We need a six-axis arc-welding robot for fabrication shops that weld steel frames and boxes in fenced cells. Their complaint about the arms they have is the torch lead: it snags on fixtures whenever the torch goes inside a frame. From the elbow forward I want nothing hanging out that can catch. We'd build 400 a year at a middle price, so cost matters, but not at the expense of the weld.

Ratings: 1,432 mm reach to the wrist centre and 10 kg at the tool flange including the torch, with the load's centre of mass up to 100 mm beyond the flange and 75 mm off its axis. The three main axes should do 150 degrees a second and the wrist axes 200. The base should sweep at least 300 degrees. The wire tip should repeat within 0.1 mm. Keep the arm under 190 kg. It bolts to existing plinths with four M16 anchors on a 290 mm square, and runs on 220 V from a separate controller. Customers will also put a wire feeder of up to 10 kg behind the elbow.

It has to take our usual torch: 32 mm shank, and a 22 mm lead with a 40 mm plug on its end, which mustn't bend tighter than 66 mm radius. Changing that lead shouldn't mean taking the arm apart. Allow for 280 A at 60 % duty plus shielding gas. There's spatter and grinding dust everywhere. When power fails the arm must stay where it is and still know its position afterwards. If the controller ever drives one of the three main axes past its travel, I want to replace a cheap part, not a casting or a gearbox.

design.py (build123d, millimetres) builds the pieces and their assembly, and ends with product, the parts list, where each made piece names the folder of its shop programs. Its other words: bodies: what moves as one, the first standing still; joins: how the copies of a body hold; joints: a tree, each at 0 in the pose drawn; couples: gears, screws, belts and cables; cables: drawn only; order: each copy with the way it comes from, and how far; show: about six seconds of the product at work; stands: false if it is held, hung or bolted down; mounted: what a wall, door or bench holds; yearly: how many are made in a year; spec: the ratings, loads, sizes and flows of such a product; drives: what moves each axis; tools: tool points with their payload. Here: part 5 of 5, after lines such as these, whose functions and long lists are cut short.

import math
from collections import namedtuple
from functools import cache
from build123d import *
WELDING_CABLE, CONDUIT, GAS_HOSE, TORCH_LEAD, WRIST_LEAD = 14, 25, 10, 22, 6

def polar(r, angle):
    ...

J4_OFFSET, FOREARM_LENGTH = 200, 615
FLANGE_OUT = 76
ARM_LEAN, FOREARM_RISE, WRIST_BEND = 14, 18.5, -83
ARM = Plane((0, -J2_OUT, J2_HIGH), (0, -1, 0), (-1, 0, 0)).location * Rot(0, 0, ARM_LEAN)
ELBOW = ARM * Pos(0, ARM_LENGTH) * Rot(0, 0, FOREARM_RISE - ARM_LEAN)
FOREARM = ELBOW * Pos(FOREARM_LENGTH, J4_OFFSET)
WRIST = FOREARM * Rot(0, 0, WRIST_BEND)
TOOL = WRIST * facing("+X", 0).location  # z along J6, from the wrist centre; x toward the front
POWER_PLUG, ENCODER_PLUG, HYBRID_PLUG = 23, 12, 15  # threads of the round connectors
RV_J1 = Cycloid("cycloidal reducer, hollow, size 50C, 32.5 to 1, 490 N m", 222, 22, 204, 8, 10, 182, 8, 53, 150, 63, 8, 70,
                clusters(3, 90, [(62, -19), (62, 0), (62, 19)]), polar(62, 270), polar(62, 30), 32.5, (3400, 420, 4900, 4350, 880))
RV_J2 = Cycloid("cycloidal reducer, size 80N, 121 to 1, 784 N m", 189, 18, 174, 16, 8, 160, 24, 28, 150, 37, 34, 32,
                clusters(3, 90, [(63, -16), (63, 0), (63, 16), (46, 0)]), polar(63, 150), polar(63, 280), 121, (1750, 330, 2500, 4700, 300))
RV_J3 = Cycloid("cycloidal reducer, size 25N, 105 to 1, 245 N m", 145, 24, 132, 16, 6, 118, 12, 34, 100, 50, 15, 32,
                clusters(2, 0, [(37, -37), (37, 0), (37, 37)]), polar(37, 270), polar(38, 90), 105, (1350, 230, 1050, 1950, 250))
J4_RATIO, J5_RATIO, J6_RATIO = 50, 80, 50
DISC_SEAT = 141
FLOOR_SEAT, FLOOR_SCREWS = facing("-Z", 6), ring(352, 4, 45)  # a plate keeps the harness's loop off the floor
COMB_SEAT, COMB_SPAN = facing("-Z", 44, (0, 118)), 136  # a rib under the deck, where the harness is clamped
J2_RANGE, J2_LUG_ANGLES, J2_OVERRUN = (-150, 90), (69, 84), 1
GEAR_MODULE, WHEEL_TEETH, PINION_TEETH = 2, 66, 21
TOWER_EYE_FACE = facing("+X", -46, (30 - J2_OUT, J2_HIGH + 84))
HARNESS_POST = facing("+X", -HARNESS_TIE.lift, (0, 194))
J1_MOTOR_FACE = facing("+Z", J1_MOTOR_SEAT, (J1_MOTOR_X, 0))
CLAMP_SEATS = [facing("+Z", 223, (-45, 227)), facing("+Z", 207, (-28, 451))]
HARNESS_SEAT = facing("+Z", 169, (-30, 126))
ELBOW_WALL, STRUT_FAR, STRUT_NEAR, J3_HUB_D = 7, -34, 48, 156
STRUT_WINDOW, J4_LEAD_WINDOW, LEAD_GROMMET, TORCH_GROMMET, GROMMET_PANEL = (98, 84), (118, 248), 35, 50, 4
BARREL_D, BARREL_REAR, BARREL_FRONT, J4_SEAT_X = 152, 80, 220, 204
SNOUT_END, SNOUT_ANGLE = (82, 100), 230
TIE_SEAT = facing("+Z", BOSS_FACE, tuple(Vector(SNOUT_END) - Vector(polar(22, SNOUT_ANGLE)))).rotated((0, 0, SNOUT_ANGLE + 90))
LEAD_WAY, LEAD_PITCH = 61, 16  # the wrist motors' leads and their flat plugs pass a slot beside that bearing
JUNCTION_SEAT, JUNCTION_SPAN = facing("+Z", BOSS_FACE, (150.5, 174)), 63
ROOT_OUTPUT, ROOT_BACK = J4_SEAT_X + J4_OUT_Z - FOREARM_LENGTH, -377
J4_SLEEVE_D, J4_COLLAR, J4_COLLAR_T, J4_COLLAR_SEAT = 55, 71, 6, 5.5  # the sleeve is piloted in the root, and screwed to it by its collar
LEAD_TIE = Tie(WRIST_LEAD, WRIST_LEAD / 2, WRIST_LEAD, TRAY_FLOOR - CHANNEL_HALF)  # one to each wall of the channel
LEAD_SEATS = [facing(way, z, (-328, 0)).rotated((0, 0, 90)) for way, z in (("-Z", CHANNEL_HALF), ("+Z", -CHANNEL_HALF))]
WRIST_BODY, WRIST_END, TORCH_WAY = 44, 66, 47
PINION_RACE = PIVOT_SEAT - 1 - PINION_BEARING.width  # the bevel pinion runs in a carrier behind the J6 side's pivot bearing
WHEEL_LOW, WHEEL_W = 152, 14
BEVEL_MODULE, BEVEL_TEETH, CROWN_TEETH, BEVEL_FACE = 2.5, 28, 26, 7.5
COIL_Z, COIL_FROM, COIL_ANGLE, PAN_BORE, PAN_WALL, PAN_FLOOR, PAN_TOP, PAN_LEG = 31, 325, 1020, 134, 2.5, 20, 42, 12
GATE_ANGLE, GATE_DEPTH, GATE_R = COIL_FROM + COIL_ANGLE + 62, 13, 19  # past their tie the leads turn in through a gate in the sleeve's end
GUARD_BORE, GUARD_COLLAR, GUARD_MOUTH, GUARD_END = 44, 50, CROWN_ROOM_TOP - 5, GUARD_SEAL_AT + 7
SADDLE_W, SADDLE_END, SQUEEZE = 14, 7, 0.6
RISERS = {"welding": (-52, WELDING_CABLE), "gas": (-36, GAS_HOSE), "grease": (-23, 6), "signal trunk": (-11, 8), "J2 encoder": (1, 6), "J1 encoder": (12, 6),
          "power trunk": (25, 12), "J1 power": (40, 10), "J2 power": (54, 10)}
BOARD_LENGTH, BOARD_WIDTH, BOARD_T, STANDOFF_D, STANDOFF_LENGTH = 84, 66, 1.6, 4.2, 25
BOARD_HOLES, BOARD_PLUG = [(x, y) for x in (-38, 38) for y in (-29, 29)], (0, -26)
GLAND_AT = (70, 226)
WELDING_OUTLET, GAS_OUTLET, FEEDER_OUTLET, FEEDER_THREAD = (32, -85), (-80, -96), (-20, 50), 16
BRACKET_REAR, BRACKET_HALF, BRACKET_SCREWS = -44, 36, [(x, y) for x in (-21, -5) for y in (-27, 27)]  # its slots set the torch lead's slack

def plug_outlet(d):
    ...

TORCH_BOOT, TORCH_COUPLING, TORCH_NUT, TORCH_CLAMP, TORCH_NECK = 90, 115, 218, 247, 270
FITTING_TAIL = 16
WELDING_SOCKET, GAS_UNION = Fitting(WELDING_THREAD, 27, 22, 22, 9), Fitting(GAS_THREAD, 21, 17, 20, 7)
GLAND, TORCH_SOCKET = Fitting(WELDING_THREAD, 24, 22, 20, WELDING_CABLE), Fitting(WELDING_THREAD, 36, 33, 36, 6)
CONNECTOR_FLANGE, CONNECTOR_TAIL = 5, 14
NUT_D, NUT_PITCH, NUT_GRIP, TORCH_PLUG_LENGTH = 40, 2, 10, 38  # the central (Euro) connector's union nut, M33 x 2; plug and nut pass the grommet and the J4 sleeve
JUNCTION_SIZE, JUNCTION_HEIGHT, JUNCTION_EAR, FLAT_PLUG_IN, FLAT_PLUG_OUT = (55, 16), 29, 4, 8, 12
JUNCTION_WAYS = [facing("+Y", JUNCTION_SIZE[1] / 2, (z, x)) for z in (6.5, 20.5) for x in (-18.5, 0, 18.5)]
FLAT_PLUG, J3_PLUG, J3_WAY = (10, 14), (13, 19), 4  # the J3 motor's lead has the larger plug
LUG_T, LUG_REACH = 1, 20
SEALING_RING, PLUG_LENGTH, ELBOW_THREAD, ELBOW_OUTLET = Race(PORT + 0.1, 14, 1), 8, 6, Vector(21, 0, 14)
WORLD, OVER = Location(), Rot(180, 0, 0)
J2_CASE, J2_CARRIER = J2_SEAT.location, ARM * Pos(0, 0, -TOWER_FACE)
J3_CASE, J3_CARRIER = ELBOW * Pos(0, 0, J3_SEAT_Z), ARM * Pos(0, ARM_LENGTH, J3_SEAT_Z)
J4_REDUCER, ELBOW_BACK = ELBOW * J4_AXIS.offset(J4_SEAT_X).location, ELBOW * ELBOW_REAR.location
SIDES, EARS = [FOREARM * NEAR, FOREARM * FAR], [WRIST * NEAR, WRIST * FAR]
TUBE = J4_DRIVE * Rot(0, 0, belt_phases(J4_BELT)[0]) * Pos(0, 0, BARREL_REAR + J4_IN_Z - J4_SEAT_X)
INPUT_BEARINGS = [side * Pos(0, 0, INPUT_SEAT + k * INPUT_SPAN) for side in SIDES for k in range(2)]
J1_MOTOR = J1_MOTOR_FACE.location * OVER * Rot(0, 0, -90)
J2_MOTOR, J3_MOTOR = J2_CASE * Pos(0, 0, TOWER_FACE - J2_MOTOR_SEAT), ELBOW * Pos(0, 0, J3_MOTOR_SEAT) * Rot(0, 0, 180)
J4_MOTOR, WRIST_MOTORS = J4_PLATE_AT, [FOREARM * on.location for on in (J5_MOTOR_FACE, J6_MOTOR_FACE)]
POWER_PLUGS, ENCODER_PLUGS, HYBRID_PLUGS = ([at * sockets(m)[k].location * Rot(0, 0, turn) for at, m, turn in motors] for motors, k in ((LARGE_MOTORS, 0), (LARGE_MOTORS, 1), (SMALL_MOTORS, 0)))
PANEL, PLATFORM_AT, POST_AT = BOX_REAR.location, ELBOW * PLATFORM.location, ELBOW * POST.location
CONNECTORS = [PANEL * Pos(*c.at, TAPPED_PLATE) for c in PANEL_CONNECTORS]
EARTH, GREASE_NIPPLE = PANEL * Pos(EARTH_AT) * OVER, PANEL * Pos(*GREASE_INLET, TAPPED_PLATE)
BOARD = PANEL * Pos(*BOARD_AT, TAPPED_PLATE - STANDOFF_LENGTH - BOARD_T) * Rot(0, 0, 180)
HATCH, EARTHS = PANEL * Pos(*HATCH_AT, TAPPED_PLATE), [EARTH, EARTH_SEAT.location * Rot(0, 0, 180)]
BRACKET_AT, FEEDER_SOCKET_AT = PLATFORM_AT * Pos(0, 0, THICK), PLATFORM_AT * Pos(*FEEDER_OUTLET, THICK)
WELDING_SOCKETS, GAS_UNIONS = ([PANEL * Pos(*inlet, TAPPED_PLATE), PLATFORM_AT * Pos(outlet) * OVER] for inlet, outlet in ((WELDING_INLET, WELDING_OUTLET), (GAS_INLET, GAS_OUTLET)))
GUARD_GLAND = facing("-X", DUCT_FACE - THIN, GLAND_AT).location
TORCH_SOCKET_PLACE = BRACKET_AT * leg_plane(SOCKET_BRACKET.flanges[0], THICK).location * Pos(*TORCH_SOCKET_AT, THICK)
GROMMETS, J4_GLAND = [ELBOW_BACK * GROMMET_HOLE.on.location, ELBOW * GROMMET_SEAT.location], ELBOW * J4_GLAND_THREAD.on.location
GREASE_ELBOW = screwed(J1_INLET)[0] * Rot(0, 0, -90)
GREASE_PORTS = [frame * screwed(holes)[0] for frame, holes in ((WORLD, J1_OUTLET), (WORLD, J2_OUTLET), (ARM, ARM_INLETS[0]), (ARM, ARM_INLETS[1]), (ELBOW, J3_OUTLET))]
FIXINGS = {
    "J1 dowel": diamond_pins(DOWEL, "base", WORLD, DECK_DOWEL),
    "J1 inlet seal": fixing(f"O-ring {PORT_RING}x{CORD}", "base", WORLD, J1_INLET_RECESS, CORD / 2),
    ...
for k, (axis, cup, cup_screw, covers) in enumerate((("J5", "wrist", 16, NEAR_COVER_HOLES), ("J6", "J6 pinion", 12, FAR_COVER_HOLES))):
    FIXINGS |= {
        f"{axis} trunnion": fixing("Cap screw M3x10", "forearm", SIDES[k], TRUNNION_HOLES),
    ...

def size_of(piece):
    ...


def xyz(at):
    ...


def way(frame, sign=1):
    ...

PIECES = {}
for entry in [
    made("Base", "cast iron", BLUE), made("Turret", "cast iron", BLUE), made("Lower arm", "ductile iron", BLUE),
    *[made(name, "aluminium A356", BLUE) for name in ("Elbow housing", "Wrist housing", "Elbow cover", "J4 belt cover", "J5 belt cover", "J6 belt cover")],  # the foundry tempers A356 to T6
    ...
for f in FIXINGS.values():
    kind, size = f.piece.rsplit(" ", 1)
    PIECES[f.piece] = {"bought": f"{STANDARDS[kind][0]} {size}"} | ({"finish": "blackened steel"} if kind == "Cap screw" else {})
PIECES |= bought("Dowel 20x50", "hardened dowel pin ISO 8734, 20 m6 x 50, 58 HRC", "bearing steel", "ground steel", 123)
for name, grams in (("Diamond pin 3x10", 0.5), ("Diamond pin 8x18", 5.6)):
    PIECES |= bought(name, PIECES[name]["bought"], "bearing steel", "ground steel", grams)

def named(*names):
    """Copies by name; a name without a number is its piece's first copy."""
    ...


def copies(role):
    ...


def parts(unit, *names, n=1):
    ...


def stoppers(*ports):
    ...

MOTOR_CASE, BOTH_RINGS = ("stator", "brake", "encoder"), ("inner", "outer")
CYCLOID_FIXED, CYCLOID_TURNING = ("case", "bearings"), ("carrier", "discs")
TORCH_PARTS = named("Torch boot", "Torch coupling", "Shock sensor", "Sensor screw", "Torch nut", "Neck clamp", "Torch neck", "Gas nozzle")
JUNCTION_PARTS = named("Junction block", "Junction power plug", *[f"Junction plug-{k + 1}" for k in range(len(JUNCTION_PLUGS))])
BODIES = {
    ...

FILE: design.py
    "wrist": named("Wrist housing", "Pivot bearing outer", "Pivot bearing outer-2", "J5 flexspline", "Cup washer", "Output bearing outer", "Bearing retainer", "J6 seal", "Gear guard",
                   "Pinion spacer", "Pinion carrier", "Pinion bearing outer", "Retainer shim", "Datum plug"),
    "tool": named("Crown shaft", "Guard seal", "Crown shim", "Output bearing inner", "Tool flange", "Torch holder") + TORCH_PARTS,
    "J1 input": named("J1 reducer input", "J1 wheel"),
    "J1 rotor": named("Main motor rotor", "J1 pinion"),
    "J2 rotor": named("Main motor rotor-2", "J2 reducer input"),
    "J3 rotor": named("J3 motor rotor", "J3 reducer input"),
    "J4 input": named("J4 reducer input", "Drive tube", "Tube bearing inner"),
    "J4 rotor": named("J4 motor rotor", "J4 motor pulley"),
    "J6 pinion": named("Bevel pinion", "Pinion bearing inner", "J6 flexspline", "Cup washer-2"),
}
for n, axis in ((1, "J5"), (2, "J6")):
    BODIES[f"{axis} input"] = named(f"{axis} wave generator", f"Input shaft-{n}", f"Wrist pulley-{n}", f"End washer-{n}", *[f"{name}-{j}" for name in ("Input bearing inner", "Spacer") for j in (2 * n - 1, 2 * n)])
    BODIES[f"{axis} rotor"] = named(f"Wrist motor rotor-{n}", f"Wrist motor pulley-{n}")
for role, f in FIXINGS.items():
    BODIES[f.body] += copies(role)


def hinge(name, on, frame, moves=None, limits=None, pose=0):
    return {"name": name, "type": "hinge", "on": on, "moves": moves or name, "at": xyz(frame), "axis": way(frame)} | ({"range": [a - pose for a in limits]} if limits else {})


def geared(follows, drive, ratio, *between, **words):
    return {"follows": follows, "drive": drive, "between": named(*between)} | ({"ratio": ratio} if ratio else {}) | words


def drive(joint, motor, n, rated, peak, speed):
    return {"joint": joint, "by": parts(motor, "stator", "rotor", n=n), "rated": rated, "peak": peak, "speed": speed, "brake": True}


def put(names, frame=None, travel=0, **words):
    """From where the frame's z points; a negative travel comes from the other side."""
    return {"put": names} | ({"from": way(frame, math.copysign(1, travel)), "travel": abs(travel)} if travel else {}) | words


def fix(role, further=20):
    piece, _, places = FIXINGS[role]
    return put(copies(role), places[0], -further if piece.startswith("Standoff") else size_of(piece)[1] + further)


def aside(name, frame, travel, *steps):
    return [{"group": name, "steps": list(steps)}, put([f"@{name}"], frame, travel)]


def plugged(n, travel):
    return [put([name], GREASE_PORTS[n - 1], travel) for name in stoppers(n)]


def earthed(n, role, travel):
    return [*(put([name], EARTHS[n - 1], travel) for name in (f"Lock washer-{2 * n - 1}", f"Earth lug-{n}", f"Lock washer-{2 * n}")), fix(role, travel)]


def large_motor(axis, motor, n, frame, gear):
    return [fix(f"{axis} motor seal", 170), *aside(f"{axis} motor", frame, -260, put(parts(motor, *MOTOR_CASE, "rotor", n=n)), put(named(gear), frame, 40),
                   fix("J1 pinion" if axis == "J1" else f"{axis} input gear")), fix(f"{axis} motor", 170)]


def wrist_drive(axis, k):
    n, side = k + 1, SIDES[k]
    return [put([f"Trunnion shim-{n}"], side, 10), put([f"Trunnion-{n}"], side, 40), fix(f"{axis} trunnion"), fix(f"{axis} trunnion seal"),
            put(named(f"{axis} flexspline"), side, 40), put([f"Cup washer-{n}"], side, 45), fix(f"{axis} cup"), put(named(f"{axis} circular spline"), side, 20),
            *aside(f"{axis} input", side, 25, put([f"Input shaft-{n}"]), put(named(f"{axis} wave generator"), side, -15), fix(f"{axis} wave generator"),
                   *aside(f"{axis} cap", side, 32, put([f"Input cap-{n}"]), put(parts("Input bearing", *BOTH_RINGS, n=2 * n - 1), side, -22),
                          put([f"Input seal-{n}"], side, -12), fix(f"{axis} cap seal")),
                   put([f"Spacer-{2 * n - 1}"], side, 15), put(parts("Input bearing", *BOTH_RINGS, n=2 * n), side, 15),
                   put([f"Spacer-{2 * n}"], side, 12), put([f"Wrist pulley-{n}"], side, 20), put([f"End washer-{n}"], side, 5), fix(f"{axis} pulley")),
            fix(f"{axis} cap"),
            *aside(f"{axis} motor", side, 125, put(parts("Wrist motor", *MOTOR_CASE, "rotor", n=n)), put([f"Wrist motor plate-{n}"], side, 30), fix(f"{axis} motor", 100),
                   put([f"Wrist motor pulley-{n}"], side, 25), fix(f"{axis} motor pulley")),
            put(named(f"{axis} belt"), in_place="wound"), fix(f"{axis} plate"), put([f"Hybrid plug-{n + 1}"], HYBRID_PLUGS[n], 15)]


CYCLOID = (*CYCLOID_FIXED, *CYCLOID_TURNING)
# A belt is changed under its own cover; for J4 the torch lead is first unplugged and drawn forward, the socket bracket comes off, and the wrist leads and their pan are taken out.
# Each lead beyond the elbow goes in finished, from its motor, with its flat plug first.
ORDER = [
    put(named("Base")), put(named("J1 sleeve"), WORLD, 80), fix("J1 dowel"), fix("J1 inlet seal", 80), put(named("Grease elbow"), GREASE_ELBOW, 70),
    fix("stop dowels"), put(named("J1 stop"), WORLD, 30), fix("J1 stop"), *earthed(2, "base earth", 60),
    *aside("turret", WORLD, 120, put(named("Turret")), put(named("J1 seal"), WORLD, -50), fix("buffer pins"), put(named("J2 buffer", "J2 buffer-2"), J2_CASE, 30),
           put(named("Tower eye bolt"), TOWER_EYE_FACE.location, 30),
           *aside("J1 reducer", WORLD, -40, put(parts("J1 reducer", *CYCLOID, "input")), fix("J1 case seal"), fix("J1 carrier seal"), put(named("J1 wheel"), WORLD, 20), fix("J1 wheel")),
           fix("J1 case")),
    fix("J1 carrier"), *large_motor("J1", "Main motor", 1, J1_MOTOR, "J1 pinion"), *plugged(1, 100),
    *aside("J2 reducer", J2_CASE, 50, put(parts("J2 reducer", *CYCLOID)), fix("J2 case seal"), fix("J2 carrier seal")), fix("J2 case"),
    *aside("lower arm", ARM, 70, put(named("Lower arm")), fix("arm dowels"), fix("arm inlet seals", 50), *plugged(3, 60), *plugged(4, 60)), fix("J2 carrier"),
    *large_motor("J2", "Main motor", 2, J2_MOTOR, "J2 reducer input"), *plugged(2, 180),
    *aside("elbow", ELBOW, -140, put(named("Elbow housing")), put(named("Grommet"), GROMMETS[1], 20), put(named("Small gland"), J4_GLAND, 40), fix("J3 posts"), put(named("Stop buffer", "Stop buffer-2"), ELBOW, 30),
           *aside("J3 reducer", ELBOW, 60, put(parts("J3 reducer", *CYCLOID)), fix("J3 case seal"), fix("J3 carrier seal")), fix("J3 case"),
           *large_motor("J3", "J3 motor", 1, J3_MOTOR, "J3 reducer input"), *plugged(5, 180),
           *aside("J4 reducer", J4_REDUCER, 170, put(parts("J4 reducer", "case", "output", "input")), put(named("Drive tube"), TUBE, 10), fix("drive tube")), fix("J4 case"),
           put(parts("Tube bearing", *BOTH_RINGS), TUBE, 35), put(named("J4 motor plate"), TUBE, 30), put(parts("J4 motor", *MOTOR_CASE, "rotor"), TUBE, -190), fix("J4 motor"),
           put(named("J4 motor pulley"), TUBE, 30), fix("J4 pulley"), put(named("J4 belt"), in_place="wound"), fix("J4 plate")),
    fix("J3 carrier"),
    *aside("forearm", J4_REDUCER, 185, put(named("Forearm")), fix("J4 dowel"), put(named("J4 sleeve"), TUBE, 25), fix("J4 sleeve")), fix("J4 output"),
    *aside("wrist", J4_REDUCER, 130, put(named("Wrist housing")), fix("cup pins"), *[put([plug], at, 15) for plug, at in zip(copies("wrist grease"), FIXINGS["wrist grease"].places)],
           put(named("Gear guard"), TOOL, 50), put(named("Datum plug"), EARS[1], 35), put(named("Pinion spacer"), EARS[1], 20),
           *aside("bevel pinion", EARS[1], 35, put(named("Bevel pinion")), put(parts("Pinion bearing", *BOTH_RINGS), EARS[1], 12), put(named("Pinion carrier"), EARS[1], 12)),
           *[put(parts("Pivot bearing", *BOTH_RINGS, n=k + 1), ear, 15) for k, ear in enumerate(EARS)],
           *aside("output", TOOL, 45, put(named("Crown shaft")), put(named("Guard seal"), TOOL, 30), put(named("Crown shim"), TOOL, 15), put(parts("Output bearing", *BOTH_RINGS), TOOL, 15),
                  put(named("Tool flange"), TOOL, 10), fix("tool flange"), fix("tool dowel")),
           put(named("Retainer shim"), TOOL, 15), fix("retainer seal"), *aside("retainer", TOOL, 15, put(named("Bearing retainer")), put(named("J6 seal"), TOOL, 10)), fix("retainer")),
    *wrist_drive("J5", 0), *wrist_drive("J6", 1),
    *[put([f"{name} plug-{k + 1}"], at, 15) for name, plugs in (("Power", POWER_PLUGS), ("Encoder", ENCODER_PLUGS), ("Hybrid", HYBRID_PLUGS[:1])) for k, at in enumerate(plugs)],
    *aside("connector plate", PANEL, 40, put(named("Connector plate")), fix("standoffs"),
           put(named("Power connector", "Signal connector", "Welding terminal", "Gas union", "Grease nipple"), PANEL, 25), fix("connectors"), fix("welding inlet"), fix("gas inlet"), fix("grease inlet"),
           *earthed(1, "earth", 25), put(named("Battery board"), BOARD, -15), fix("board")),
    fix("connector plate"), put(named("Battery hatch"), PANEL, 15), fix("hatch"),
    put(named("Harness comb"), COMB_SEAT.location, 50), fix("comb"), put(named("Floor plate"), FLOOR_SEAT.location, 15), fix("floor plate"), put(JUNCTION_PARTS, ELBOW, 20), fix("junction"),
    put(named("Coil pan"), TUBE, 45), fix("coil pan"), *[put([tie], in_place="tied") for tie in named("Harness tie", "Conduit tie", "Lead tie", "Lead tie-2", "Coil tie", "Coil tie-2")],
    put(named("Harness clamp"), ARM, 70), fix("harness clamp"), put(named("Cable clamp", "Cable clamp-2"), ARM, 30), fix("cable clamps"),
    *aside("guard", GUARD_GLAND, 30, put(named("Cable guard")), put(named("Cable gland"), GUARD_GLAND, 25), fix("gland")), fix("guard"),
    put(named("Duct lid"), WORLD, 20), fix("lid"), put(named("Eye bolt", "Eye bolt-2"), WORLD, 20),
    *aside("J4 belt cover", TUBE, 40, put(named("J4 belt cover")), put(named("Torch grommet"), TUBE, 10)), fix("belt cover"),
    put(named("Elbow cover"), ELBOW, 60), fix("elbow cover"), put(named("J5 belt cover"), SIDES[0], 30), fix("J5 cover"), put(named("J6 belt cover"), SIDES[1], 30), fix("J6 cover"),
    *aside("platform", TUBE, 240, put(named("Feeder platform")), put(named("Feeder post"), PLATFORM_AT, -20), put(named("Post gusset", "Post gusset-2"), PLATFORM_AT, -20),
           put(named("Welding terminal-2", "Gas union-2"), PLATFORM_AT, -25), fix("welding outlet"), fix("gas outlet"),
           put(named("Feeder socket"), PLATFORM_AT, 25), fix("feeder socket"), put(named("Socket bracket"), PLATFORM_AT, 10), fix("socket bracket"),
           put(named("Torch socket"), TORCH_SOCKET_PLACE, 25), fix("torch socket")), fix("feeder post"), put(named("Torch plug"), path=[way(TORCH_SOCKET_PLACE, 330), way(PLATFORM_AT, -120)]),
    put(named("Torch holder"), TOOL, 10), fix("torch holder"), put(TORCH_PARTS, TOOL, 90), fix("pinch"),
]


def lead(d, finish, *legs):
    """A cable through points, each leg given as (body, frame, points)."""
    stops = [(body, (frame * Pos(p)).position) for body, frame, points in legs for p in points]
    runs = [b - a for (_, a), (_, b) in zip(stops, stops[1:])]
    ways = [runs[0], *(a / a.length**2 + b / b.length**2 for a, b in zip(runs, runs[1:])), runs[-1]]
    return {"d": d, "finish": finish, "through": [[body, xyz(p), xyz(w.normalized())] for (body, p), w in zip(stops, ways)]}


def into(body, at, d):
    return body, at, [plug_outlet(d) + Vector(8, 0, 0), plug_outlet(d)]


def in_saddle(on, x, d):
    return [on.from_local_coords((x, y, (d - SQUEEZE) / 2)) for y in (-10, 10)]


def combed(name, finish, start, tail, *legs):
    """From a terminal of the rear plate, through the cable way and the comb."""
    lane, d = RISERS[name]
    return lead(d, finish, ("base", start, [(0, 0, -tail), (0, 0, -tail - 4)]), ("base", WORLD, [(lane, 162, 42), *in_saddle(COMB_SEAT, lane, d)]), *legs)


LOOP_R, LOOP_Z, LOOP_TURN, LOOP_BEND = 112, 26, 52, 72


def riser(name, finish, start, tail, x, y, *legs):
    """On from the comb, in a loose loop round the room under the deck, and up the J1 sleeve. Loop and riser, 750 long or more, share the twist of J1."""
    lane, r, z = RISERS[name][0], LOOP_R + y, LOOP_Z + 0.75 * x
    rise = LOOP_BEND - z
    fan = [(lane - 0.16 * (lane + r), 72, (z + 76) / 3), (0.2 * (lane + r) - r, 26, z)]
    loop = [(*polar(r, angle), z) for angle in (195, 235, 275, 310)] + [(LOOP_TURN + u, v - LOOP_TURN, z) for u, v in (polar(LOOP_TURN + y, angle) for angle in (0, 45))]
    bend = [(x + rise + u, y, LOOP_BEND + v) for u, v in (polar(rise, angle) for angle in (270, 225, 180))]
    return combed(name, finish, start, tail, ("base", WORLD, [*fan, *loop, *bend]), ("turret", WORLD, [(x, y, HARNESS_POST.origin.Z)]), *legs)


def pin(k, y):
    return CONNECTORS[k] * Pos(0, y)


CONDUIT_END = (110, 133, 125)  # under the elbow cover, where the trunks go on to the junction block
STRUT_WAY = [(150, 190, 78), (142, 146, 60), (118, 108, 12), (*STRUT_WINDOW, STRUT_FAR + 4)]
DUCT_WAY = [(-95, 36, 222), (-155, 48, 218), (-182, 36, 216), (-192, 10, 215)]
INLETS_X = BRACKET_REAR + 13  # of the torch socket
CABLE, HOSE = "black rubber", "#d8322d plastic"


def quarter(start, come, go, r):
    """Points of a square bend that turns a cable from one way into another."""
    return [Vector(start) + Vector(come) * v + Vector(go) * (r - u) for u, v in (polar(r, angle) for angle in (0, 30, 60, 90))]


def from_junction(k, *way_on):
    """From a plug of the junction block, over and down into the elbow."""
    x, y, z = JUNCTION_SEAT.from_local_coords(JUNCTION_WAYS[k].offset(FLAT_PLUG_OUT).origin)
    return "elbow", ELBOW, [(x, y, z), *quarter((x, y + 1, z), (0, 1, 0), (0, 0, -1), 19), *way_on]


def trunk_end(d, x, *way):
    y = JUNCTION_SEAT.origin.Y - JUNCTION_SIZE[1] / 2
    return lead(d, CABLE, ("elbow", ELBOW, [CONDUIT_END, *((u, v, CONDUIT_END[2]) for u, v in (*way, (x, y)))]))


def wrist_lead(k, side, *way_on):
    """From the junction block through the elbow's slot, up into the pan, round the coil, in at the sleeve's gate, and along the sleeve's wall."""
    y, z, outer, inner = J4_OFFSET + side * LEAD_PITCH / 2, COIL_Z - side * WRIST_LEAD / 2, (PAN_BORE - WRIST_LEAD) / 2, (J4_SLEEVE_D + WRIST_LEAD) / 2
    x, r, centre, sweep = JUNCTION_SEAT.origin.X + JUNCTION_WAYS[k].origin.X, z - 9, Vector(polar(inner - GATE_R, GATE_ANGLE - 46)), 96
    up = quarter((side * LEAD_PITCH / 2, -LEAD_WAY, z - r - 3), (0, 0, 1), polar(1, 5 + 7 * side), r + 3)
    coil = [(*polar(outer + (inner - outer) * turn / COIL_ANGLE, COIL_FROM + turn), z) for turn in range(0, COIL_ANGLE + 1, 30)]
    gate = [centre + (*polar(GATE_R, GATE_ANGLE - 46 + sweep * n / 4), z) for n in range(5)]
    down = quarter(gate.pop(), polar(1, GATE_ANGLE + 44 + sweep), (0, 0, -1), r)
    along = [Vector(down[-1].X, down[-1].Y, -depth).rotate(Axis.Z, -side * turn) for turn, depth in ((0, 3), (20, 60), (55, 120))]
    return [from_junction(k, (x - 5, (y + 214) / 2, 80), (x - 20, y, 65), (BARREL_REAR + 16, y, LEAD_WAY)), ("elbow", ELBOW_BACK, up + coil[:-12]),
            ("forearm", ELBOW_BACK, coil[-12:] + gate + down + along), ("forearm", FOREARM, way_on)]


# Supply, from the cabinet, which holds the six drivers and the two-channel stop that takes their torque off and drops the brakes:
#   motor rail  three-phase 220 V from each driver; 10 A (peak 30) to J1 and J2, 5 A (peak 15) to J3, peak 5 A to J4 and 3 A to J5 and J6;
#               each phase of J1 to J3 has a 40 A pin of the power connector and a 30 A pin at its motor, and J3 a 23 A pin at the junction block;
#               J4 to J6, the brakes and the feeder take 25 of the connector's 29 pins of 10 A
#   earth       to a screw of its own on a bare boss in the base, to another on the rear plate, and to each motor; their seats are left bare, so turret, elbow and forearm are earthed past the bearings;
#               in the lower arm the sheathed trunks lie in the conduit, and the wrist carries no mains
#   brake rail  24 V, 3 A, one driver output for each brake, in that motor's power lead
#   encoders    5 V, 0.2 A each, with their serial data, in the encoder or hybrid lead; 3.6 V from the battery board, joined at the signal connector
#   shock sensor  24 V, 20 mA, to a stop input of the cabinet, by the signal trunk, a lead to the torch socket, and the torch lead
#   wire feeder  24 V, 5 A to its motor and 0.5 A to its gas valve, and its tachometer: from the welding source through the cabinet, by the trunks and a lead to the feeder socket
#   welding     50 mm2, 280 A at 60 % duty, insulated from the arm: rear terminal, elbow terminal, torch socket, torch lead; shielding gas by the red hose
# The wire feeder with its gas valve is the welding source's and isn't fitted; two jumpers join the elbow's terminals to the torch socket in its place
# The cabinet has the mains breaker; each driver limits its motor's current and trips on overload.
# J1 and J2 have a power lead (4 x 2.5 + 2 x 0.5 mm2) and an encoder lead each; J3 to J6 share a power trunk (1.5 mm2 to J3) and a signal trunk, which run up the arm in the conduit to the junction block.
# All lines through J1 are robot cable for a twist of 360 degrees a metre; J4 winds its two leads in their coil, and the torch lead turns in the torch's swivel.
# The torch lead is 30 longer than the straight way at J5 = 0. It bows out under the forearm, or up through the bridge's opening, where its least radius is 69 at J5 = -130.
CABLES = [
    riser("J1 power", CABLE, pin(0, -10), CONNECTOR_TAIL, 8, -14, ("turret", WORLD, [(6, -14, 250)]), into("turret", POWER_PLUGS[0], POWER_PLUG)),
    riser("J1 encoder", CABLE, pin(1, -10), CONNECTOR_TAIL, 11, 16, ("turret", WORLD, [(11, 16, 250)]), into("turret", ENCODER_PLUGS[0], ENCODER_PLUG)),
    riser("J2 power", CABLE, pin(0, 10), CONNECTOR_TAIL, 17, -2, ("turret", WORLD, [(17, -14, 228), (12, -68, 285), (20, -120, 333)]), into("turret", POWER_PLUGS[1], POWER_PLUG)),
    riser("J2 encoder", CABLE, pin(1, 0), CONNECTOR_TAIL, 3, -2, ("turret", WORLD, [(-8, -16, 235), (-12, -80, 298), (16, -150, 343)]), into("turret", ENCODER_PLUGS[1], ENCODER_PLUG)),
    riser("power trunk", CABLE, pin(0, -24), CONNECTOR_TAIL, -15, -6, ("turret", WORLD, [(-27, -2, 221), (-56, 12, 230), *DUCT_WAY])),
    riser("signal trunk", CABLE, pin(1, -22), CONNECTOR_TAIL, -2, 18, ("turret", WORLD, [(-13, 20, 218), (-42, 25, 227), *DUCT_WAY])),
    lead(CONDUIT, "#38383a rubber", ("turret", WORLD, [DUCT_WAY[-1], (-192, -44, 215), (-192, -100, 238), (-193, -120, 292), (-193, -123, 345)]),
         ("lower arm", ARM, [(-22, 62, 189), *in_saddle(HARNESS_SEAT, 0, CONDUIT), (-35, 230, 184), (-36, 330, 184), (-30, 440, 166), (-18, 530, 156), (-10, 610, 160)]),
         ("elbow", ELBOW, [(24, 34, 160), (51, 61, 154), (67, 81, 142), (*SNOUT_END, 131), TIE_SEAT.offset(CONDUIT / 2).origin, CONDUIT_END])),
    trunk_end(12, 136, (126, 150)), trunk_end(8, 164, (130, 143), (152, 151)),
    lead(8, CABLE, from_junction(J3_WAY, *STRUT_WAY, (74, 72, -56)), into("elbow", POWER_PLUGS[2], POWER_PLUG)),
    lead(6, CABLE, from_junction(3, *STRUT_WAY, (76, 84, -52), (40, 68, -56)), into("elbow", ENCODER_PLUGS[2], ENCODER_PLUG)),
    lead(7, CABLE, from_junction(2, (146, 222, 60), (122, 247, 22), (*J4_LEAD_WINDOW, -20), (*J4_LEAD_WINDOW, -60), (*J4_LEAD_WINDOW, -90), (130, 244, -112)),
         into("elbow", HYBRID_PLUGS[0], HYBRID_PLUG)),
    lead(WRIST_LEAD, CABLE, *wrist_lead(1, -1, (ROOT_BACK - 10, -8, -17), (-360, -5, -29), LEAD_SEATS[1].offset(LEAD_TIE.lift).origin, (-300, 1, -43), (-265, 4, -36)), into("forearm", HYBRID_PLUGS[1], HYBRID_PLUG)),
    lead(WRIST_LEAD, CABLE, *wrist_lead(0, 1, (ROOT_BACK - 10, 8, 17), (-360, 5, 29), LEAD_SEATS[0].offset(LEAD_TIE.lift).origin), into("forearm", HYBRID_PLUGS[2], HYBRID_PLUG)),
    lead(4, "green rubber", ("base", pin(0, -20) * Pos(10, 0), [(0, 0, -CONNECTOR_TAIL), (0, 0, -CONNECTOR_TAIL - 4)]),
         ("base", PANEL, [(-6, 15, -38), (0, -55, -38)]), ("base", EARTH, [(LUG_REACH + 13, -5, 22), (LUG_REACH + 4, 0, 5), (LUG_REACH, 0, 4)])),
    lead(4, "green rubber", ("base", pin(0, 20) * Pos(-10, 0), [(0, 0, -CONNECTOR_TAIL), (0, 0, -CONNECTOR_TAIL - 4)]),
         ("base", WORLD, [(84, 210, 32), (106, 196, 30), (114, 204, 52)]), ("base", EARTHS[1], [(LUG_REACH + 6, 0, 4), (LUG_REACH, 0, 4)])),

    lead(4, "grey rubber", ("base", pin(1, 20), [(0, 0, -CONNECTOR_TAIL), (0, 0, -CONNECTOR_TAIL - 4)]), ("base", PANEL, [(14, 56, -26), (2, 26, -18), (0, 12, -5)]),
         ("base", BOARD, [(*BOARD_PLUG, BOARD_T + 9), (*BOARD_PLUG, BOARD_T + 4)])),
    riser("welding", CABLE, WELDING_SOCKETS[0], FITTING_TAIL, -13, 9,
          ("turret", WORLD, [(-26, 15, 222), (-58, 32, 231), (-115, 60, 226), (-180, *GLAND_AT), (-226, *GLAND_AT), (-236, *GLAND_AT),
                             (-275, 56, 238), (-304, 14, 278), (-345, -75, 338), (-350, -140, 418), (-305, -126, 484)]),  # the bow is the slack for J2
          ("lower arm", ARM, [(-36, 140, 250), *in_saddle(CLAMP_SEATS[0], 0, WELDING_CABLE), (-37, 335, 233), *in_saddle(CLAMP_SEATS[1], 0, WELDING_CABLE), (-33, 563, 215), (-30, 640, 207)]),
          ("elbow", ELBOW, [(-2, 78, 178), (WELDING_OUTLET[0] - 4, 100, 125), (WELDING_OUTLET[0], 101, 11 - WELDING_OUTLET[1])])),
    riser("gas", HOSE, GAS_UNIONS[0], FITTING_TAIL, -4, -18,
          ("turret", WORLD, [(-8, -32, 300), (-12, -18, 420), (-8, 40, 485), (0, 95, 430), (8, 40, 375), (14, -25, 430),  # one turn of slack for J2
                             (10, -47, 532), (0, -40, 566), (-30, -34, 601)]),
          ("lower arm", ARM, [(-112, 290, 125), (-140, 490, 160), (-125, 570, 160), (-104, 620, 155)]),
          ("elbow", GAS_UNIONS[1], [(0, 8, GAS_UNION.height + 24), (0, 0, GAS_UNION.height + 3), (0, 0, GAS_UNION.height)])),
    lead(WELDING_CABLE, CABLE, ("elbow", WELDING_SOCKETS[1], [(-10, 0, -FITTING_TAIL), (-20, 0, -FITTING_TAIL)]),
         ("elbow", ELBOW, [(-10, 146, 80), (-24, 178, 62), (INLETS_X, 196, 36), (INLETS_X, J4_OFFSET, TORCH_SOCKET.body / 2)])),
    lead(GAS_HOSE, HOSE, ("elbow", GAS_UNIONS[1], [(0, 0, -FITTING_TAIL), (0, 0, -FITTING_TAIL - 4)]),
         ("elbow", ELBOW, [(-74, 153, 86), (-56, 160, 66), (-37, 161, 44), (INLETS_X - 1, 168, 17), (INLETS_X, J4_OFFSET - TORCH_SOCKET.body / 2, 3)])),
    lead(3, "grey rubber", from_junction(5, *STRUT_WAY, (90, 90, -50), (56, 100, -72), (14, 114, -76), (-12, 160, -62), (INLETS_X, 194, -34), (INLETS_X, J4_OFFSET, -TORCH_SOCKET.body / 2))),
    lead(7, CABLE, from_junction(5, *STRUT_WAY, (84, 86, -52), (40, 84, -62), (-2, 84, -54)), ("elbow", FEEDER_SOCKET_AT, [(0, 0, -FITTING_TAIL - 4), (0, 0, -FITTING_TAIL)])),
    combed("grease", "white plastic", GREASE_NIPPLE, FITTING_TAIL, ("base", WORLD, [(0, 76, 47), (42, 28, 48)]), ("base", GREASE_ELBOW, [ELBOW_OUTLET + Vector(6, 0, 0), ELBOW_OUTLET])),
    lead(TORCH_LEAD, CABLE, ("elbow", TORCH_SOCKET_PLACE, [(0, 0, TORCH_SOCKET.height + TORCH_PLUG_LENGTH)]), ("elbow", ELBOW, [(BARREL_REAR, J4_OFFSET, 0)]),
         ("forearm", FOREARM, [(ROOT_BACK, 0, 0), (-320, -10, 0), (-262, -17, 0), (-208, -7, 0), (-165, 19, 0), (-122, 43, 0), (-76, 49, 0)]),
         ("wrist", WRIST, [(-37, -32, 0), (-10, -10, 0), (GUARD_MOUTH, -1, 0), (54, 0, 0)]), ("tool", TOOL, [(0, 0, FLANGE_OUT), (0, 0, TORCH_BOOT)])),
]

product = {
    "name": "Six-axis hollow-wrist welding robot",
    "yearly": 400,
    "pieces": PIECES,
    "bodies": BODIES,
    "joins": [[*named(a, b), how] for a, b, how in [
        ("J1 sleeve", "Base", "glue"), ("J1 seal", "Turret", "press"), ("J6 seal", "Bearing retainer", "press"), ("Gear guard", "Wrist housing", "glue"), ("Datum plug", "Wrist housing", "press"),
        ("Torch grommet", "J4 belt cover", "snap"), ("Grommet", "Elbow housing", "snap"), ("Coil tie", "Coil pan", "tie"), ("Coil tie-2", "J4 sleeve", "tie"),
        ("Harness tie", "Turret", "tie"), ("Conduit tie", "Elbow housing", "tie"), ("Lead tie", "Forearm", "tie"), ("Lead tie-2", "Forearm", "tie"),
        ("Tube bearing outer", "Elbow housing", "glue"), ("Tube bearing inner", "Drive tube", "press"), ("Pinion bearing inner", "Bevel pinion", "press"), ("Shock sensor", "Torch holder", "clamp"),
        *[(f"J2 buffer-{n}", "Turret", "glue") for n in (1, 2)], *[(f"Stop buffer-{k + 1}", post, "glue") for k, post in enumerate(copies("J3 posts"))],
        ("Feeder post", "Feeder platform", "weld"), *[(f"Post gusset-{n}", plate, "weld") for n in (1, 2) for plate in ("Feeder post", "Feeder platform")],
        *[(f"Input seal-{n}", f"Input cap-{n}", "press") for n in (1, 2)], *[(plug, "Wrist housing-1", "glue") for plug in copies("wrist grease")],  # thread sealant
        ("Pinion bearing outer", "Pinion carrier", "glue"), *[(f"Pivot bearing inner-{n}", f"Trunnion-{n}", "glue") for n in (1, 2)],
        *[(f"Pivot bearing outer-{n}", "Wrist housing", "press") for n in (1, 2)], *[(f"Wrist pulley-{n}", f"Input shaft-{n}", "press") for n in (1, 2)],
        *[(f"Input bearing {race}-{n}", f"{seat}-{(n + 1) // 2}", "press") for race, seat in zip(BOTH_RINGS, ("Input shaft", "Input cap")) for n in range(1, 5)],
        *[(pin_copy, host, "press") for role, host in (("J1 dowel", "Base"), ("stop dowels", "Base"), ("arm dowels", "Lower arm"), ("J4 dowel", "Forearm"), ("tool dowel", "Tool flange"), ("standoffs", "Connector plate"),
                                                       ("buffer pins", "Turret"), ("J3 posts", "Elbow housing"), ("cup pins", "Wrist housing"))
          for pin_copy in copies(role)]]],
    "joints": [  # J1 to J3 meet a stop that gives, 1 to 3 degrees past each end of their range; the ranges of J4 to J6 are the controller's alone
        hinge("J1", "base", Pos(0, 0, DISC_SEAT), "turret", (-167, 167)),
        hinge("J2", "turret", J2_CARRIER, "lower arm", J2_RANGE, ARM_LEAN),
        hinge("J3", "lower arm", J3_CASE, "elbow", (-94, 80), FOREARM_RISE - ARM_LEAN),
        hinge("J4", "elbow", J4_REDUCER, "forearm", (-190, 190)),
        hinge("J5", "forearm", FOREARM, "wrist", (-130, 105), WRIST_BEND),
        hinge("J6", "wrist", TOOL * Pos(0, 0, WRIST_END), "tool", (-220, 220)),
        hinge("J1 input", "turret", Pos(0, 0, WHEEL_LOW)), hinge("J1 rotor", "turret", J1_MOTOR_FACE.location),
        hinge("J2 rotor", "turret", J2_MOTOR), hinge("J3 rotor", "elbow", J3_MOTOR),
        hinge("J4 input", "elbow", TUBE * OVER), hinge("J4 rotor", "elbow", J4_MOTOR * OVER),
        hinge("J6 pinion", "wrist", EARS[1] * Pos(0, 0, PINION_RACE)),
        *[hinge(f"{axis} {part}", "forearm", at) for k, axis in enumerate(("J5", "J6")) for part, at in (("input", INPUT_BEARINGS[2 * k]), ("rotor", WRIST_MOTORS[k]))],
    ],
    "couples": [
        geared("J1 input", "J1", -RV_J1.ratio, "J1 reducer input", "J1 reducer carrier", unit=True),
        geared("J1 rotor", "J1 input", -WHEEL_TEETH / PINION_TEETH, "J1 pinion", "J1 wheel"),
        geared("J2 rotor", "J2", RV_J2.ratio, "J2 reducer input", "J2 reducer carrier", unit=True),
        geared("J3 rotor", "J3", -RV_J3.ratio, "J3 reducer input", "J3 reducer carrier", unit=True),
        geared("J4 input", "J4", -J4_RATIO, "J4 reducer input", "J4 reducer output", unit=True),
        geared("J4 rotor", "J4 input", None, "J4 motor pulley", "Drive tube", belt="J4 belt-1"),
        geared("J5 input", "J5", -J5_RATIO, "J5 wave generator", "J5 flexspline", unit=True),
        geared("J5 rotor", "J5 input", None, "Wrist motor pulley", "Wrist pulley", belt="J5 belt-1"),
        geared("J6 pinion", "J6", -CROWN_TEETH / BEVEL_TEETH, "Bevel pinion", "Crown shaft"),
        geared("J6 input", "J6 pinion", -J6_RATIO, "J6 wave generator", "J6 flexspline", unit=True),  # it follows J5 as well, which the controller makes good
        geared("J6 rotor", "J6 input", None, "Wrist motor pulley-2", "Wrist pulley-2", belt="J6 belt-1"),
    ],
    # The peaks are for an emergency stop, in which the J1 bearing may take 3528 N m of tilt; in work the controller's ramps keep that under 1764.
    "drives": [drive("J1", "Main motor", 1, 490, 1225, 169), drive("J2", "Main motor", 2, 612, 1531, 169), drive("J3", "J3 motor", 1, 245, 613, 169),
               drive("J4", "J4 motor", 1, 43, 100, 301), drive("J5", "Wrist motor", 1, 29, 43, 220), drive("J6", "Wrist motor", 2, 11, 30, 430) | {"with": "J5"}],
    "tools": [{"on": "Tool flange-1", "at": xyz(TOOL * Pos(0, 0, FLANGE_OUT)), "payload_kg": 10}],
    "cables": CABLES,
    "order": ORDER,
    "show": [{"move": {"J1": -40, "J2": -42, "J3": 2, "J4": 35, "J5": 22, "J6": -115}, "seconds": 1.6},
             {"move": {"J1": 0, "J2": -33, "J3": -14, "J4": 0, "J5": 30, "J6": 0}, "seconds": 1.4, "steady": True},
             {"move": {"J1": 40, "J2": -42, "J3": 2, "J4": -35, "J5": 22, "J6": 115}, "seconds": 1.4, "steady": True},
             {"move": {"J1": 0, "J2": 0, "J3": 0, "J4": 0, "J5": 0, "J6": 0}, "seconds": 1.6}],
    "stands": False,
    "mounted": ["Base-1"],
    "spec": {"grams": 170000, "volts": 220,
             "loads": [{"on": name, "newtons": 100, "way": [0, 0, -1]} for name in named("Tool flange", "Feeder platform")]},
}
